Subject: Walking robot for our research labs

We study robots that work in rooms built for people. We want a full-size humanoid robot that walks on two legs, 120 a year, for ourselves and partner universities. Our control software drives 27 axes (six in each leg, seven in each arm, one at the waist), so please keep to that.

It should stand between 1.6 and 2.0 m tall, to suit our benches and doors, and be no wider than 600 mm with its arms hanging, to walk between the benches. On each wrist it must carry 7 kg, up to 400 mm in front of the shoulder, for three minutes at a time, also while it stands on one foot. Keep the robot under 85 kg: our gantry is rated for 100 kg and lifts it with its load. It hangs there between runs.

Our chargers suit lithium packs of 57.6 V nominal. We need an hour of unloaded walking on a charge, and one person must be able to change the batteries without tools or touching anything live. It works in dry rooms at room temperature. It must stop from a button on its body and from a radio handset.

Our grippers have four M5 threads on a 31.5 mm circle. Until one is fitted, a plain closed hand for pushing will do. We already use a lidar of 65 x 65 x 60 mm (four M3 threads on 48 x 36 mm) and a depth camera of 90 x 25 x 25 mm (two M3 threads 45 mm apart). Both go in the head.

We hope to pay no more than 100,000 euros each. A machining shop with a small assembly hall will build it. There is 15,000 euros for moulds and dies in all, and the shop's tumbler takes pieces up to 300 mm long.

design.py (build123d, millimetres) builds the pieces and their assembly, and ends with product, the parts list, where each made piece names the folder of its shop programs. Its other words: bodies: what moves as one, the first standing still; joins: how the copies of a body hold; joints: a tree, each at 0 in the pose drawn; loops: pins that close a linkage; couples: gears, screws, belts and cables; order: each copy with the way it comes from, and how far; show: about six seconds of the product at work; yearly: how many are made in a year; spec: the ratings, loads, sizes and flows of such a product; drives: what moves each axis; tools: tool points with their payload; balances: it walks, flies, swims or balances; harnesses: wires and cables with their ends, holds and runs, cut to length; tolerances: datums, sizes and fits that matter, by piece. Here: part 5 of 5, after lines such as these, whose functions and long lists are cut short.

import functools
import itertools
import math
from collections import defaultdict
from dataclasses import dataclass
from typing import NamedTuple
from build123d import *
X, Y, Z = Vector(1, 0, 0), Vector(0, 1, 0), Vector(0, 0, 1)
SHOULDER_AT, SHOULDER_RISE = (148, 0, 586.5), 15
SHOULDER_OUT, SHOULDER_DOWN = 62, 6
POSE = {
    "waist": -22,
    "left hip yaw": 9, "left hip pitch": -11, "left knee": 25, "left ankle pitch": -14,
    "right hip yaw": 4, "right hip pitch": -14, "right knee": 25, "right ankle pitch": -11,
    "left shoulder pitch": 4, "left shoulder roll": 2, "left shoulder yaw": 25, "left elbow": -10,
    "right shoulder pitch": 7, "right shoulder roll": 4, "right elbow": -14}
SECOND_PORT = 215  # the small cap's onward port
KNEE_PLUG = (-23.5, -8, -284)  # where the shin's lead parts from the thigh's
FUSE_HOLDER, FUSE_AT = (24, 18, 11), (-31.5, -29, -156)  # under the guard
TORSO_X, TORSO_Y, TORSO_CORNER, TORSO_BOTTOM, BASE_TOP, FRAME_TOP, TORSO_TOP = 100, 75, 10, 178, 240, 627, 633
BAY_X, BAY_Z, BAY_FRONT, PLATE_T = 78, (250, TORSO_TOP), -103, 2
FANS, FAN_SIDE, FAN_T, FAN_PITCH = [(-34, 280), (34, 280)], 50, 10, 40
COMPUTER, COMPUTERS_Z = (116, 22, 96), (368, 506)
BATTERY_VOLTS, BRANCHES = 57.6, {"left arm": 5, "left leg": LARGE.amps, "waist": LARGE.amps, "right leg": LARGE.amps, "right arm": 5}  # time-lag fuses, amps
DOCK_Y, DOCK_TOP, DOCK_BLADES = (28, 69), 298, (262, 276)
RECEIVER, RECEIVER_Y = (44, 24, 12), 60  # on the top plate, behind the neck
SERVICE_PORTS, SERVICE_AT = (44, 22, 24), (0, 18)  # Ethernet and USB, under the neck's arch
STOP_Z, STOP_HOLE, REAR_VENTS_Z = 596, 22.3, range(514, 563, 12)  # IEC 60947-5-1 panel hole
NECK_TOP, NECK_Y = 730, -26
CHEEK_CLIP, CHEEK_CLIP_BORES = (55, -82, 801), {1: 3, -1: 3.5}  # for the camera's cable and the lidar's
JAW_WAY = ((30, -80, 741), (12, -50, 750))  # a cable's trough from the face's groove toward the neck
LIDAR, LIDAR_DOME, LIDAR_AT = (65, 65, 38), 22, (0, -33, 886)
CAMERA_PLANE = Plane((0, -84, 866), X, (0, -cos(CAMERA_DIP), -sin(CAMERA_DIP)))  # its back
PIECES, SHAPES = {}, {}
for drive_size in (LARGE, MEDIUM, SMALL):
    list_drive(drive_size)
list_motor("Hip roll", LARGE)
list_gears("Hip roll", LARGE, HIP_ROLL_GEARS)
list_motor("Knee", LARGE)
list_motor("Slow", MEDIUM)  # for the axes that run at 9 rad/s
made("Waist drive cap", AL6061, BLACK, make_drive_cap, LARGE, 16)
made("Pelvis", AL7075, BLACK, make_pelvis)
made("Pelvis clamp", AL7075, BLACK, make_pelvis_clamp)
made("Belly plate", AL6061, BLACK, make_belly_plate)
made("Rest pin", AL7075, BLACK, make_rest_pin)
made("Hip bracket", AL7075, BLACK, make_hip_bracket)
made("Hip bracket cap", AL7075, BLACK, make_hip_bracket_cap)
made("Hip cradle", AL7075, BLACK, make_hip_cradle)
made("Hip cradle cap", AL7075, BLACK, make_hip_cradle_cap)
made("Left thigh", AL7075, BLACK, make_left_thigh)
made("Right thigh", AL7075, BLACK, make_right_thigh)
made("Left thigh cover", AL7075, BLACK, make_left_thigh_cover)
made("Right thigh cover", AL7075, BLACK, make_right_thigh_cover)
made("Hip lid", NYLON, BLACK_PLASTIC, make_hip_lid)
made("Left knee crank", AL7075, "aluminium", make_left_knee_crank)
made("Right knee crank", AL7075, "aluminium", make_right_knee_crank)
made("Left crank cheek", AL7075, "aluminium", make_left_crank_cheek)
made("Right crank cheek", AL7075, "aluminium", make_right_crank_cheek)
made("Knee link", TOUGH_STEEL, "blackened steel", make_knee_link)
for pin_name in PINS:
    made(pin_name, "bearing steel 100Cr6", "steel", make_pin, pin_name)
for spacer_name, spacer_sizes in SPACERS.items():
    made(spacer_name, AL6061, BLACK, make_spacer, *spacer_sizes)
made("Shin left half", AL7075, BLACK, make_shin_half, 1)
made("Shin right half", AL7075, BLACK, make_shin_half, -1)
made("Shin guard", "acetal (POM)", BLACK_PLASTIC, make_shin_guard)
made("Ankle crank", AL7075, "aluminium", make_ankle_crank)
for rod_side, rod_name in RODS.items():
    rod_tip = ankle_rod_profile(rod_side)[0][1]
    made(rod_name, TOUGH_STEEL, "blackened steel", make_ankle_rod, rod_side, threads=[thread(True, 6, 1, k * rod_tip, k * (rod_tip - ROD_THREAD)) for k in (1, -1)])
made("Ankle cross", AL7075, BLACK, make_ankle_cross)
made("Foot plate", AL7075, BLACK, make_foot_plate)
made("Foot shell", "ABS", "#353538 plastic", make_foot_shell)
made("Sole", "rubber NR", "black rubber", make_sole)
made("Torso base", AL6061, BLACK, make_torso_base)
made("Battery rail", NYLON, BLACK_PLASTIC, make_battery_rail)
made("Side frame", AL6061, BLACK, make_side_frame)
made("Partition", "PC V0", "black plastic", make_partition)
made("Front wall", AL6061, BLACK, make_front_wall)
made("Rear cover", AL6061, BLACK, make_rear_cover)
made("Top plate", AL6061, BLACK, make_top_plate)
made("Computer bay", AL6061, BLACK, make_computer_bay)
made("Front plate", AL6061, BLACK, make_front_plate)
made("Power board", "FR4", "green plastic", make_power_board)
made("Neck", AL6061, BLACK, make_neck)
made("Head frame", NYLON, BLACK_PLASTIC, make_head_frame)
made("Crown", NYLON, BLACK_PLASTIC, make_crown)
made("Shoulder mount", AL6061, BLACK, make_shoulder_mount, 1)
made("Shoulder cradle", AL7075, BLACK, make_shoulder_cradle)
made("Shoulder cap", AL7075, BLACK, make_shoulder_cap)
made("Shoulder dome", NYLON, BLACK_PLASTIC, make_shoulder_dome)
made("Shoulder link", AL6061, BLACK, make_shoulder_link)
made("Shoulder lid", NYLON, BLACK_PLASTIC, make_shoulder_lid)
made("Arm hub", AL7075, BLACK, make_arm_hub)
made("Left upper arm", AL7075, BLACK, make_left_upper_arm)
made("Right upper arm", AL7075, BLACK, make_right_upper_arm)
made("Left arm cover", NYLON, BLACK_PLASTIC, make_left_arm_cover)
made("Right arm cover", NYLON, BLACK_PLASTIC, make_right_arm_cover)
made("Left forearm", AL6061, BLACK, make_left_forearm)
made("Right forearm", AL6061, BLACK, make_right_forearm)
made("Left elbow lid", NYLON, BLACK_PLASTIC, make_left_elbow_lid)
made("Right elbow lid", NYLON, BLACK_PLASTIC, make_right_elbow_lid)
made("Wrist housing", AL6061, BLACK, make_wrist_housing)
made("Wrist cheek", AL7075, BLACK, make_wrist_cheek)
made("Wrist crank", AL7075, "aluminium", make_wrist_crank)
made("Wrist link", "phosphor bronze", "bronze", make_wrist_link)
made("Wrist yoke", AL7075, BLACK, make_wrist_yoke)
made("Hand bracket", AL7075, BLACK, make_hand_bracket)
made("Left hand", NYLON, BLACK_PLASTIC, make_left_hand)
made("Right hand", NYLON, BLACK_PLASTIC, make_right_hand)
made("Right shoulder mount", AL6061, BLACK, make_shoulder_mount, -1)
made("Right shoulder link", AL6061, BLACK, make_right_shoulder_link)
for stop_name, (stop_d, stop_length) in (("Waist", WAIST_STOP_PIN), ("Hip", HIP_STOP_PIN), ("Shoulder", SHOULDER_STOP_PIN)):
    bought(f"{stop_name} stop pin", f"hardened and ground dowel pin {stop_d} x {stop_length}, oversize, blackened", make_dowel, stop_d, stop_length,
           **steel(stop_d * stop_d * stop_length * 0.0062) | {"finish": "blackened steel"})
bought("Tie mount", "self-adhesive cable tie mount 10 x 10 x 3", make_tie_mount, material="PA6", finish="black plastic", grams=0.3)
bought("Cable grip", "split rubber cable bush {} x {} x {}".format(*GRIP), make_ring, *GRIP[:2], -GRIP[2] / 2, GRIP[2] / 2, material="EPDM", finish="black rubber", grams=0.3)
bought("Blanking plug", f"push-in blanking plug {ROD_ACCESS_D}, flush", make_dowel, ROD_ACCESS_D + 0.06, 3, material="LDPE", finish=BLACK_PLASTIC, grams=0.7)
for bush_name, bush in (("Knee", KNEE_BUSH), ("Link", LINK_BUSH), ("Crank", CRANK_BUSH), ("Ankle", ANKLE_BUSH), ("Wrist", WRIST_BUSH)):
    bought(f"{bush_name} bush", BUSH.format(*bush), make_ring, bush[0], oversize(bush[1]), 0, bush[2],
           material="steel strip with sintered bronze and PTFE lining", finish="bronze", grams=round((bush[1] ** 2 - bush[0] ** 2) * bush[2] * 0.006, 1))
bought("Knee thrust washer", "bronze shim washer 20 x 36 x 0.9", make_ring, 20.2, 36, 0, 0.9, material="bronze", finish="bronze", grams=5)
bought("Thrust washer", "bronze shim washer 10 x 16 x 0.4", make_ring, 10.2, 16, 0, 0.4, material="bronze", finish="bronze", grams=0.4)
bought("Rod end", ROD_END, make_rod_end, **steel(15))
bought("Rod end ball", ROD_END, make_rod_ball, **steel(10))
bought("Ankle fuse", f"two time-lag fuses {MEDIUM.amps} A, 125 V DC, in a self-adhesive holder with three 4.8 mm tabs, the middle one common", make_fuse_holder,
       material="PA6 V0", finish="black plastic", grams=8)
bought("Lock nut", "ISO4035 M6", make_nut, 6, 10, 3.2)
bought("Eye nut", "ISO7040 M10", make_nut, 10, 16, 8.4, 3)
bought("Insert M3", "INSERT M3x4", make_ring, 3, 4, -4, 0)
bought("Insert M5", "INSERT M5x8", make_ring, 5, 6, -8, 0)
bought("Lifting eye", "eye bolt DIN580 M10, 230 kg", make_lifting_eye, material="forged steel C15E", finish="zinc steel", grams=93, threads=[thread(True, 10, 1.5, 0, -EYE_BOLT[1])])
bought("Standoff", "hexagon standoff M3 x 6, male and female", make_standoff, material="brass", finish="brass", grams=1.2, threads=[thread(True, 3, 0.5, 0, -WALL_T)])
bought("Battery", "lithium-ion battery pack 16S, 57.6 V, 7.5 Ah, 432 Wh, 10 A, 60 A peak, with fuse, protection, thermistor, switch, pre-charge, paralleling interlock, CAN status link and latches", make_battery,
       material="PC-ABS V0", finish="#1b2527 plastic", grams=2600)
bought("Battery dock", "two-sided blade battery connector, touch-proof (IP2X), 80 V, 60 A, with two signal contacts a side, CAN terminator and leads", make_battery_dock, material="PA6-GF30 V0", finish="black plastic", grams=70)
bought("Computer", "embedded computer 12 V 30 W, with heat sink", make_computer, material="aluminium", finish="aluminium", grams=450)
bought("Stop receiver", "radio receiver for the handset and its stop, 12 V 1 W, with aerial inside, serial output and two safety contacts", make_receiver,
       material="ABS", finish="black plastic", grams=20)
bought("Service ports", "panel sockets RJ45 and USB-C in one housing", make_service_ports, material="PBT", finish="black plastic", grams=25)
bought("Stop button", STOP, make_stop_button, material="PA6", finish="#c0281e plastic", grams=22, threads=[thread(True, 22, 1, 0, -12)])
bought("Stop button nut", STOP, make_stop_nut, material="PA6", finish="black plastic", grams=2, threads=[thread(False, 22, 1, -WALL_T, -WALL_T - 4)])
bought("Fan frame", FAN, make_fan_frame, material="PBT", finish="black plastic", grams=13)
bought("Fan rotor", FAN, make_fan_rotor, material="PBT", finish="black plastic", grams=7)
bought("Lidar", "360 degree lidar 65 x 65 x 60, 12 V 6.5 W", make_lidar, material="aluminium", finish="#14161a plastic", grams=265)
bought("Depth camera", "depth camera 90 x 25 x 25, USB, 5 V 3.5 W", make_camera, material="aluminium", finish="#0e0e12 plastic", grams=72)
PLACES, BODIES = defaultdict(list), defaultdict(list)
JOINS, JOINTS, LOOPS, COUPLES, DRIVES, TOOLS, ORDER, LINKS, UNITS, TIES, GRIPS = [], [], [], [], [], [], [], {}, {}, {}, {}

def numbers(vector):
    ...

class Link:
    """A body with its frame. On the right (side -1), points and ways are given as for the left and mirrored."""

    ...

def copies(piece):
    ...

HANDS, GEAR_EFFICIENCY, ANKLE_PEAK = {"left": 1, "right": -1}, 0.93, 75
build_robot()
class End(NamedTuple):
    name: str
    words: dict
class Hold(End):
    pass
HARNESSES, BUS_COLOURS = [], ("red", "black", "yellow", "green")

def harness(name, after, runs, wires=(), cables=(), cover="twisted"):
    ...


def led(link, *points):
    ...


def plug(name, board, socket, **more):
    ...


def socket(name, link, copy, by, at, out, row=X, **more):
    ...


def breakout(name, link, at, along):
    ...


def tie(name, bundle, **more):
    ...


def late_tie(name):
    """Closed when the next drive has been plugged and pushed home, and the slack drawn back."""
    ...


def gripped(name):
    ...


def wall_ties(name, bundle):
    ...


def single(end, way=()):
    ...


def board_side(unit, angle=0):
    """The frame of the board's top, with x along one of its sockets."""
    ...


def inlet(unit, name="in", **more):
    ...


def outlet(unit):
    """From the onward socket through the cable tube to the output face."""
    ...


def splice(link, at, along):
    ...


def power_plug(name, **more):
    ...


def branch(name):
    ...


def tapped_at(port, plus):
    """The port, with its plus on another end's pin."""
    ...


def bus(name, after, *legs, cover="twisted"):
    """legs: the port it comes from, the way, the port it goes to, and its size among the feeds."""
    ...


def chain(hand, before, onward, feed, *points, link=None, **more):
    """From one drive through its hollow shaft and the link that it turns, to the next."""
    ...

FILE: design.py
def wire_leg(hand, side):
    torso, pelvis = (Link(name, LINKS[name].at, side) for name in ("torso", "pelvis"))
    thigh, shin, roll = LINKS[f"{hand} thigh"], LINKS[f"{hand} shin"], UNITS[f"{hand} hip roll"]
    way = [*led(torso, (30, -18, 542), (26, -40, 531), (24, -60, 529), (23, -67, 520)), *wall_ties(f"{hand} leg", 3.8),
           *led(torso, (7, -52, 266), (4, -14, 255), (3, 0, 232)), *led(pelvis, (3, 0, 165), (9, 0, 148), (26, 0, 143.5))]
    bus(f"{hand} leg", f"@{hand} hip yaw drive", (branch(f"{hand} leg"), way, inlet(UNITS[f"{hand} hip yaw"]), "leg joint"), cover=None)
    chain(hand, "hip yaw", "hip pitch", "leg joint", (-5, 0, 67), (-18, 0, 64), tie(f"{hand} hip bracket", 3.8), (-54, 0, 60))
    chain(hand, "hip pitch", "hip roll", "leg joint", (-61, 3, 0), (-58.5, 12, 0), tie(f"{hand} hip cradle", 3.8), (-54, 42.5, 0))
    in_thigh, in_shin = splice(thigh, (-12, 22, -228), -X), splice(shin, (0, -30, -112), -Z)
    down = [*led(thigh, (0, -33, -3), (0, -39.5, -20), (8, -31.5, -77), (12, -27.5, -102), (14, -15, -107)), tie(f"{hand} thigh top", 3.8),
            *led(thigh, (16, 42, -120)), tie(f"{hand} thigh back", 3.8), *led(thigh, (16, 47, -200), (12, 28, -226))]
    pair = [End("knee plug", {"by": "Mini-Fit 2x2", "body": thigh.name, "at": numbers(thigh.point(KNEE_PLUG)), "out": numbers(thigh.way(out)), "row": numbers(thigh.way(Y)),
                              "amps": 13, "mates": f"{hand} {other}.knee plug"}) for out, other in ((Z, "shin"), (-Z, "thigh"))]  # with high-current (HCS) contacts
    knee = [tie(f"{hand} thigh floor", 5.2), *led(thigh, (-16, -8, -350), (-8, -14, -380)), *led(shin, (0, -20, -3), (0, -22, -35)), tie(f"{hand} shin", 5.2)]
    fuse = socket("fuse", shin, f"Ankle fuse-{1 + list(HANDS).index(hand)}", "spade 4.8", Vector(FUSE_AT) + X * FUSE_HOLDER[2], X, Z, pitch=8)
    # The thigh's lead goes in from below, its two small plugs first: up the neck and through the roll drive, whose cap is still off.
    bus(f"{hand} thigh", f"{hand.title()} thigh-1",
        (outlet(roll), down, in_thigh, "leg joint"), (in_thigh, led(thigh, (-45, 8, -223), (-62, 6, -217)), inlet(UNITS[f"{hand} knee crank"], "knee"), "leg"),
        (in_thigh, led(thigh, (-30, 14, -234), (-25, -6, -250)), single(pair[0]), "leg"), cover=None)
    to_fuses = tapped_at(in_shin, "fuse.2")._replace(tails=[[in_shin.way[0], *led(shin, (6, -27, -135), (10, -24, -150)), fuse]])
    bus(f"{hand} shin", f"@{hand} upper ankle crank drive", (single(pair[1]), knee, to_fuses, "leg"),
        (tapped_at(in_shin, "fuse.1"), led(shin, (-12, -32, -132), (-33, -32, -130)), inlet(UNITS[f"{hand} upper ankle crank"], "upper"), "ankle"),
        (tapped_at(in_shin, "fuse.3"), led(shin, (12, -32, -145), (36, -32, -165)), inlet(UNITS[f"{hand} lower ankle crank"], "lower"), "ankle"))


def wire_arm(hand, side):
    torso, first_unit = Link("torso", LINKS["torso"].at, side), UNITS[f"{hand} shoulder pitch"]
    way = [*led(torso, (58, 22 * side - 10, 556), (76, 35 * side, 567)), *led(first_unit.case, (37, 0, -63))]
    bus(f"{hand} arm", "@front wall", (branch(f"{hand} arm"), way, inlet(first_unit), "arm"))
    cradle = LINKS[f"{hand} shoulder cradle"].tilted(SHOULDER_RISE, (SHOULDER_OUT, 0, -SHOULDER_DOWN))
    chain(hand, "shoulder pitch", "shoulder roll", "arm joint", (-49, 0, 5), (-42.5, 3, 2.5), gripped(cradle.name), (-38.5, 21, 0.5), link=cradle, after=f"@{hand} shoulder roll drive")
    chain(hand, "shoulder roll", "shoulder yaw", "arm joint", (0, -42, -3), (0, -45, -16), late_tie(f"{hand} shoulder link"), (0, -45, -82), (0, -40, -89.5))
    chain(hand, "shoulder yaw", "elbow", "arm joint", (0, 0, -30), tie(f"{hand} upper arm", 2.8), (-6, -2, -112), (-22, -6, -138))
    chain(hand, "elbow", "wrist roll", "elbow", (41, 0, -3), (44, 0, -14), late_tie(f"{hand} forearm"), (43, 3, -42), (33, 8, -61), (27.5, 10.5, -73))
    chain(hand, "wrist roll", "wrist crank", "wrist joint", (-3, 0, -4.5), gripped(f"{hand} wrist housing"), (-24, 0, -11), after=f"@{hand} wrist crank drive")
    pitch = UNITS[f"{hand} wrist crank"]
    board = board_side(pitch, -SECOND_PORT)
    way = [*led(board, (5, 2, 4), (14, 3, 4), (25, 2, 3.5)), *led(LINKS[f"{hand} wrist housing"], (-22, 11, -68), (-11, 2, -71)), *led(LINKS[f"{hand} wrist yoke"], (0, 8, 9), (0, 17, 7))]
    bus(f"{hand} wrist yaw", pitch.board, (single(plug("out", pitch.board, 2)), way, inlet(UNITS[f"{hand} wrist yaw"]), "wrist"))


def pairs(first, second, gauge, nets, amps=0.05, pins=(1, 2, 3, 4)):
    return [[net, f"{first.name}.{pin}", f"{second.name}.{pin}", f"AWG{gauge} silicone {colour}", amps] for net, pin, colour in zip(nets, pins, BUS_COLOURS)]


def lead(name, after, first, way, second, *sizes, **more):
    harness(name, after, [[first, *way, second]], pairs(first, second, *sizes, **more))


def wire_torso():
    torso, (user, motion) = LINKS["torso"], COMPUTERS_Z
    y, half, ethernet = -TORSO_Y - 8, COMPUTER[2] / 2, ("TX+", "TX-", "RX+", "RX-")

    def on_computer(z, by, x, way):
        return socket("computer", torso, f"Computer-{1 + COMPUTERS_Z.index(z)}", by, (x, y, z + way * half), Z * way, keyed="label")

    def from_head(k, x):
        """Down one side of the face, where a clip keeps it in its groove, and the neck, into the computer bay and past the motion computer."""
        side = Link("torso", torso.at, k)
        cheek = Hold("cheek", {"by": "Head frame-1", "at": numbers(side.point(CHEEK_CLIP)), "along": numbers(-Z)})
        return [*led(side, (54, -79, 871), (59, -81, 836)), cheek, *led(side, (50.5, -83, 770), *JAW_WAY, (4, NECK_Y, 742), (4, NECK_Y, 715), (6, NECK_Y, 640),
                                                                        (20, -48, 618), (44, -76, 617), (62, -92, 580), (62, -92, 470), (x + 6, -90, 452))]

    bus("waist", "@front wall", (branch("waist"), [*led(torso, (7, -18, 542), (3, -40, 532), (0, -58, 530), (0, -66.5, 519)), *wall_ties("waist", 5.2), *led(torso, (0, -60, 240))],
                                 inlet(UNITS["waist"]), "leg"))
    lead("battery", "@front wall", power_plug("battery"), led(torso, (-4, 20, 551), (3, 55, 543), (4, 67, 522), (2, 60, 470), (0, 45, 350)),
         socket("dock", torso, "Battery dock-1", "lead", (0, 45, DOCK_TOP), Z), 12, ("VBAT", "GND"), 20, pins=(2, 1))
    lead("battery bus", "@front wall", power_plug("battery bus"), led(torso, (-15, -30, 539), (-13, 30, 538), (-9, 58, 535), (-8, 67, 522), (-7, 66, 470), (-2, 62, 350)),
         socket("dock", torso, "Battery dock-1", "lead", (0, 62, DOCK_TOP), Z), 26, ("CANH", "CANL"))
    lead("motion computer", "Power board-1", power_plug("motion computer"), led(torso, (50, -46, 611), (48, -70, 618), (46, y, 600)), on_computer(motion, "JST XH 2", 45, 1), 22, ("+12V_1", "GND"), 2.5)
    lead("usb", "Power board-1", power_plug("usb"), led(torso, (35, -48, 611), (32, -70, 617), (30, y, 600)), on_computer(motion, "JST GH 4", 30, 1), 28, ("USB_N", "USB_P", "GND"), pins=(2, 3, 4))
    lead("user computer", "Power board-1", power_plug("user computer"), [*led(torso, (-46, -36, 585), (-46, -42, 535), (-44, -60, 529), (-41, -67.5, 519)), tie("user computer", 3), *led(torso, (-30, -68, 450), (-22, -78, 436))],
         on_computer(user, "JST XH 2", -20, 1), 22, ("+12V_2", "GND"), 3)
    lead("computer link", "Computer-2", on_computer(motion, "JST GH 4", 10, -1)._replace(name="motion"), [], on_computer(user, "JST GH 4", 0, 1), 28, ethernet)
    receiver = socket("receiver", torso, "Stop receiver-1", "JST GH 5", (0, RECEIVER_Y, TORSO_TOP), -Z)
    button = socket("button", torso, "Stop button-1", "JST XH 4", (0, TORSO_Y - 28, STOP_Z), -Y)
    stop_wires = [("+12V", "stop.1", "receiver.1", "red"), ("GND", "stop.4", "receiver.2", "black"), ("HANDSET", "stop.2", "receiver.4", "green"),
                  ("RADIO1", "receiver.3", "button.1", "yellow"), ("STOP1", "button.2", "stop.3", "yellow"), ("RADIO2", "receiver.5", "button.4", "white"), ("STOP2", "button.3", "stop.5", "white")]
    fork = breakout("fork", torso, (8, -20, 603), Y)
    harness("stop", "@top plate", [[power_plug("stop"), fork], [fork, *led(torso, (18, 20, 604), (16, 52, 612)), receiver], [fork, *led(torso, (-4, 4, 570), (0, 18, 590)), button]],
            [[net, a, b, f"AWG26 silicone {colour}", 0.1] for net, a, b, colour in stop_wires])
    for name, x, nets in (("service ethernet", -14, ethernet), ("service usb", 12, ("+5V", "GND", "USB_N", "USB_P"))):
        ports = socket("ports", torso, "Service ports-1", "JST GH 4", (x, SERVICE_AT[1] - SERVICE_PORTS[1] / 2, FRAME_TOP - 6), -Y, keyed="label")
        lead(name, "@top plate", ports, led(torso, (x * 1.3, -30, 617), (x, -72, 618), (x, y, 600)), on_computer(motion, "JST GH 4", x, 1), 28, nets)
    for number, (hand, (x, z)) in enumerate(zip(("right", "left"), FANS), 1):
        fan = socket("fan", torso, f"Fan frame-{number}", "lead", (x - math.copysign(FAN_SIDE / 2, x), BAY_FRONT + FAN_T - 2, z - 2), -X * math.copysign(1, x), Z)
        lead(f"{hand} fan", "@top plate", fan, led(torso, (x / 6, -86, z - 10), (x / 5, -80, z + 14)), on_computer(user, "JST PH 2", x / 4, -1), 26, ("+12V", "GND"), 0.1)
    lidar, joint, power, data = socket("sensor", torso, "Lidar-1", "lead", LIDAR_AT, Z), breakout("breakout", torso, (-8, -30, 622), -Z), power_plug("lidar"), on_computer(user, "JST GH 4", -45, 1)
    way = from_head(-1, 45)
    harness("lidar", "@top plate", [[lidar, *led(torso, (-10, -40, 901), (-42, -68, 888)), *way[:9], joint], [joint, power], [joint, *way[9:], data]],
            [*[[net, f"sensor.{pin + 4}", f"lidar.{pin}", f"AWG26 silicone {BUS_COLOURS[pin - 1]}", 0.55] for pin, net in ((1, "+12V"), (2, "GND"))], *pairs(lidar, data, 28, ethernet)], cover="braid")
    camera = socket("camera", torso.within(CAMERA_PLANE), "Depth camera-1", "lead", (0, 2, 0), -Z)
    harness("camera", "@top plate", [[camera, *led(torso, (6, -76, 884), (36, -76, 886)), *from_head(1, 42), on_computer(user, "USB-C", 42, 1)]],
            cables=[{"kind": "USB cable", "d": 3, "from": "camera", "to": "computer", "amps": 0.7}], cover=None)


wire_torso()
for hand_name, hand_side in HANDS.items():
    wire_leg(hand_name, hand_side)
    wire_arm(hand_name, hand_side)


def stride(forward, back):
    return {f"{forward} hip pitch": -42, f"{forward} knee": 68, f"{forward} ankle pitch": -18, f"{forward} hip roll": 6, f"{forward} hip yaw": 8, f"{forward} ankle roll": -6,
            **{f"{back} {joint}": 0 for joint in ("hip pitch", "knee", "ankle pitch", "hip roll", "hip yaw", "ankle roll")},
            f"{forward} shoulder pitch": 22, f"{back} shoulder pitch": -38, f"{forward} elbow": -15, f"{back} elbow": -55,
            f"{forward} shoulder roll": 12, f"{back} shoulder roll": 12, "waist": -POSE["waist"]}


def both_arms(**angles):
    return {f"{hand} {joint.replace('_', ' ')}": angle for hand in HANDS for joint, angle in angles.items()}


STAND = {joint: 0 for joint in stride("left", "right") if "hip" in joint or "knee" in joint or "ankle" in joint}
SHOW = [
    {"move": both_arms(shoulder_roll=12), "seconds": 0.3},
    {"move": stride("left", "right"), "seconds": 0.7}, {"move": STAND, "seconds": 0.5},
    {"move": stride("right", "left"), "seconds": 0.7}, {"move": STAND, "seconds": 0.5},
    {"move": both_arms(shoulder_pitch=-50, shoulder_yaw=-15, elbow=-45, wrist_roll=60, wrist_pitch=20, wrist_yaw=25), "seconds": 0.8},
    {"move": {"waist": 75, **both_arms(shoulder_pitch=-80, elbow=-15, wrist_pitch=-15)}, "seconds": 0.9},
    {"move": {"waist": 22, "right shoulder roll": 70, "right shoulder pitch": -150, "right elbow": -50, "right wrist yaw": -45, "left shoulder pitch": 0}, "seconds": 0.9},
    {"move": {"waist": 0, **both_arms(shoulder_pitch=0, shoulder_roll=12, shoulder_yaw=0, elbow=0, wrist_roll=0, wrist_pitch=0, wrist_yaw=0)}, "seconds": 0.9},
    {"move": both_arms(shoulder_roll=0), "seconds": 0.3}]

if __name__ == "__main__":
    assembly = Compound(children=[
        *copies("Large housing"),  # Large housing
        *copies("Large retainer"),  # Large retainer
        *copies("Large output flange"),  # Large output flange
        *copies("Large lock ring"),  # Large lock ring
        *copies("Large rotor hub"),  # Large rotor hub
        *copies("Large cable tube"),  # Large cable tube
        *copies("Large cable guide"),  # Large cable guide
        *copies("Large drive cap"),  # Large drive cap
        *copies("Large driver board"),  # Large driver board
        *copies("Large stator"),  # Large stator
        *copies("Large rotor"),  # Large rotor
        *copies("Large gap pad"),  # Large gap pad
        *copies("Large ring gear"),  # Large ring gear
        *copies("Large planet carrier"),  # Large planet carrier
        *copies("Large sun gear"),  # Large sun gear
        *copies("Large output bearing outer"),  # Large output bearing outer
        *copies("Large output bearing inner"),  # Large output bearing inner
        *copies("Large rotor bearing outer"),  # Large rotor bearing outer
        *copies("Large rotor bearing inner"),  # Large rotor bearing inner
        *copies("Large rotor encoder ring"),  # Large rotor encoder ring
        *copies("Large output encoder ring"),  # Large output encoder ring
        *copies("Medium housing"),  # Medium housing
        *copies("Medium retainer"),  # Medium retainer
        *copies("Medium output flange"),  # Medium output flange
        *copies("Medium lock ring"),  # Medium lock ring
        *copies("Medium rotor hub"),  # Medium rotor hub
        *copies("Medium cable tube"),  # Medium cable tube
        *copies("Medium cable guide"),  # Medium cable guide
        *copies("Medium drive cap"),  # Medium drive cap
        *copies("Medium driver board"),  # Medium driver board
        *copies("Medium stator"),  # Medium stator
        *copies("Medium rotor"),  # Medium rotor
        *copies("Medium gap pad"),  # Medium gap pad
        *copies("Medium ring gear"),  # Medium ring gear
        *copies("Medium planet carrier"),  # Medium planet carrier
        *copies("Medium sun gear"),  # Medium sun gear
        *copies("Medium output bearing outer"),  # Medium output bearing outer
        *copies("Medium output bearing inner"),  # Medium output bearing inner
        *copies("Medium rotor bearing outer"),  # Medium rotor bearing outer
        *copies("Medium rotor bearing inner"),  # Medium rotor bearing inner
        *copies("Medium rotor encoder ring"),  # Medium rotor encoder ring
        *copies("Medium output encoder ring"),  # Medium output encoder ring
        *copies("Small housing"),  # Small housing
        *copies("Small retainer"),  # Small retainer
        *copies("Small output flange"),  # Small output flange
        *copies("Small lock ring"),  # Small lock ring
        *copies("Small rotor hub"),  # Small rotor hub
        *copies("Small cable tube"),  # Small cable tube
        *copies("Small cable guide"),  # Small cable guide
        *copies("Small drive cap"),  # Small drive cap
        *copies("Small driver board"),  # Small driver board
        *copies("Small stator"),  # Small stator
        *copies("Small rotor"),  # Small rotor
        *copies("Small gap pad"),  # Small gap pad
        *copies("Small ring gear"),  # Small ring gear
        *copies("Small planet carrier"),  # Small planet carrier
        *copies("Small sun gear"),  # Small sun gear
        *copies("Small output bearing outer"),  # Small output bearing outer
        *copies("Small output bearing inner"),  # Small output bearing inner
        *copies("Small rotor bearing outer"),  # Small rotor bearing outer
        *copies("Small rotor bearing inner"),  # Small rotor bearing inner
        *copies("Small rotor encoder ring"),  # Small rotor encoder ring
        *copies("Small output encoder ring"),  # Small output encoder ring
        *copies("Hip roll stator"),  # Hip roll stator
        *copies("Hip roll rotor"),  # Hip roll rotor
        *copies("Hip roll ring gear"),  # Hip roll ring gear
        *copies("Hip roll planet carrier"),  # Hip roll planet carrier
        *copies("Hip roll sun gear"),  # Hip roll sun gear
        *copies("Knee stator"),  # Knee stator
        *copies("Knee rotor"),  # Knee rotor
        *copies("Slow stator"),  # Slow stator
        *copies("Slow rotor"),  # Slow rotor
        *copies("Waist drive cap"),  # Waist drive cap
        *copies("Pelvis"),  # Pelvis
        *copies("Pelvis clamp"),  # Pelvis clamp
        *copies("Belly plate"),  # Belly plate
        *copies("Rest pin"),  # Rest pin
        *copies("Hip bracket"),  # Hip bracket
        *copies("Hip bracket cap"),  # Hip bracket cap
        *copies("Hip cradle"),  # Hip cradle
        *copies("Hip cradle cap"),  # Hip cradle cap
        *copies("Left thigh"),  # Left thigh
        *copies("Right thigh"),  # Right thigh
        *copies("Left thigh cover"),  # Left thigh cover
        *copies("Right thigh cover"),  # Right thigh cover
        *copies("Hip lid"),  # Hip lid
        *copies("Left knee crank"),  # Left knee crank
        *copies("Right knee crank"),  # Right knee crank
        *copies("Left crank cheek"),  # Left crank cheek
        *copies("Right crank cheek"),  # Right crank cheek
        *copies("Knee link"),  # Knee link
        *copies("Knee pin"),  # Knee pin
        *copies("Link pin"),  # Link pin
        *copies("Crank pin"),  # Crank pin
        *copies("Crank journal"),  # Crank journal
        *copies("Ankle pitch pin"),  # Ankle pitch pin
        *copies("Ankle roll pin"),  # Ankle roll pin
        *copies("Wrist pin"),  # Wrist pin
        *copies("Wrist link pin"),  # Wrist link pin
        *copies("Link spacer"),  # Link spacer
        *copies("Knee sleeve"),  # Knee sleeve
        *copies("Shin left half"),  # Shin left half
        *copies("Shin right half"),  # Shin right half
        *copies("Shin guard"),  # Shin guard
        *copies("Ankle crank"),  # Ankle crank
        *copies("Long ankle rod"),  # Long ankle rod
        *copies("Short ankle rod"),  # Short ankle rod
        *copies("Ankle cross"),  # Ankle cross
        *copies("Foot plate"),  # Foot plate
        *copies("Foot shell"),  # Foot shell
        *copies("Sole"),  # Sole
        *copies("Torso base"),  # Torso base
        *copies("Battery rail"),  # Battery rail
        *copies("Side frame"),  # Side frame
        *copies("Partition"),  # Partition
        *copies("Front wall"),  # Front wall
        *copies("Rear cover"),  # Rear cover
        *copies("Top plate"),  # Top plate
        *copies("Computer bay"),  # Computer bay
        *copies("Front plate"),  # Front plate
        *copies("Power board"),  # Power board
        *copies("Neck"),  # Neck
        *copies("Head frame"),  # Head frame
        *copies("Crown"),  # Crown
        *copies("Shoulder mount"),  # Shoulder mount
        *copies("Shoulder cradle"),  # Shoulder cradle
        *copies("Shoulder cap"),  # Shoulder cap
        *copies("Shoulder dome"),  # Shoulder dome
        *copies("Shoulder link"),  # Shoulder link

        *copies("Shoulder lid"),  # Shoulder lid
        *copies("Arm hub"),  # Arm hub
        *copies("Left upper arm"),  # Left upper arm
        *copies("Right upper arm"),  # Right upper arm
        *copies("Left arm cover"),  # Left arm cover
        *copies("Right arm cover"),  # Right arm cover
        *copies("Left forearm"),  # Left forearm
        *copies("Right forearm"),  # Right forearm
        *copies("Left elbow lid"),  # Left elbow lid
        *copies("Right elbow lid"),  # Right elbow lid
        *copies("Wrist housing"),  # Wrist housing
        *copies("Wrist cheek"),  # Wrist cheek
        *copies("Wrist crank"),  # Wrist crank
        *copies("Wrist link"),  # Wrist link
        *copies("Wrist yoke"),  # Wrist yoke
        *copies("Hand bracket"),  # Hand bracket
        *copies("Left hand"),  # Left hand
        *copies("Right hand"),  # Right hand
        *copies("Right shoulder mount"),  # Right shoulder mount
        *copies("Right shoulder link"),  # Right shoulder link
        *copies("Waist stop pin"),  # Waist stop pin
        *copies("Hip stop pin"),  # Hip stop pin
        *copies("Shoulder stop pin"),  # Shoulder stop pin
        *copies("Tie mount"),  # Tie mount
        *copies("Cable grip"),  # Cable grip
        *copies("Blanking plug"),  # Blanking plug
        *copies("Knee bush"),  # Knee bush
        *copies("Link bush"),  # Link bush
        *copies("Crank bush"),  # Crank bush
        *copies("Ankle bush"),  # Ankle bush
        *copies("Wrist bush"),  # Wrist bush
        *copies("Knee thrust washer"),  # Knee thrust washer
        *copies("Thrust washer"),  # Thrust washer
        *copies("Rod end"),  # Rod end
        *copies("Rod end ball"),  # Rod end ball
        *copies("Ankle fuse"),  # Ankle fuse
        *copies("Lock nut"),  # Lock nut
        *copies("Eye nut"),  # Eye nut
        *copies("Insert M3"),  # Insert M3
        *copies("Insert M5"),  # Insert M5
        *copies("Lifting eye"),  # Lifting eye
        *copies("Standoff"),  # Standoff
        *copies("Battery"),  # Battery
        *copies("Battery dock"),  # Battery dock
        *copies("Computer"),  # Computer
        *copies("Stop receiver"),  # Stop receiver
        *copies("Service ports"),  # Service ports
        *copies("Stop button"),  # Stop button
        *copies("Stop button nut"),  # Stop button nut
        *copies("Fan frame"),  # Fan frame
        *copies("Fan rotor"),  # Fan rotor
        *copies("Lidar"),  # Lidar
        *copies("Depth camera"),  # Depth camera
        *copies("Dowel 6x12"),  # Dowel 6x12
        *copies("Dowel 5x10"),  # Dowel 5x10
        *copies("Cap screw M5x10"),  # Cap screw M5x10
        *copies("Cap screw M2.5x10"),  # Cap screw M2.5x10
        *copies("Cap screw M5x20"),  # Cap screw M5x20
        *copies("Cap screw M6x16"),  # Cap screw M6x16
        *copies("Dowel 6x6"),  # Dowel 6x6
        *copies("Dowel 4x10"),  # Dowel 4x10
        *copies("Button screw M3x8"),  # Button screw M3x8
        *copies("Cap screw M6x25"),  # Cap screw M6x25
        *copies("Cap screw M4x12"),  # Cap screw M4x12
        *copies("Cap screw M3x8"),  # Cap screw M3x8
        *copies("Dowel 4x4"),  # Dowel 4x4
        *copies("Dowel 3x6"),  # Dowel 3x6
        *copies("Cap screw M3x10"),  # Cap screw M3x10
        *copies("Dowel 3x8"),  # Dowel 3x8
        *copies("Button screw M8x20"),  # Button screw M8x20
        *copies("Button screw M4x12"),  # Button screw M4x12
        *copies("Cap screw M5x30"),  # Cap screw M5x30
        *copies("Dowel 8x20"),  # Dowel 8x20
        *copies("Button screw M6x16"),  # Button screw M6x16
        *copies("Button screw M6x40"),  # Button screw M6x40
        *copies("Cap screw M5x16"),  # Cap screw M5x16
        *copies("Button screw M3x10"),  # Button screw M3x10
        *copies("Button screw M3x6"),  # Button screw M3x6
        *copies("Dowel 2x5"),  # Dowel 2x5
        *copies("Dowel 2.5x6"),  # Dowel 2.5x6
        *copies("Cap screw M2.5x8"),  # Cap screw M2.5x8
        *copies("Cap screw M4x16"),  # Cap screw M4x16
        *copies("Button screw M4x10"),  # Button screw M4x10
    ])

product = {
    "name": "Full-size bipedal humanoid robot, 27 axes",
    "yearly": 120,
    "pieces": PIECES, "bodies": BODIES, "joins": JOINS, "joints": JOINTS, "loops": LOOPS, "couples": COUPLES,
    "drives": DRIVES, "tools": TOOLS, "balances": True, "harnesses": HARNESSES, "order": ORDER, "show": SHOW,
    "tolerances": {"together": [["Shin right half", "Shin left half"]]},
    "spec": {"grams": 70000, "volts": BATTERY_VOLTS},
}
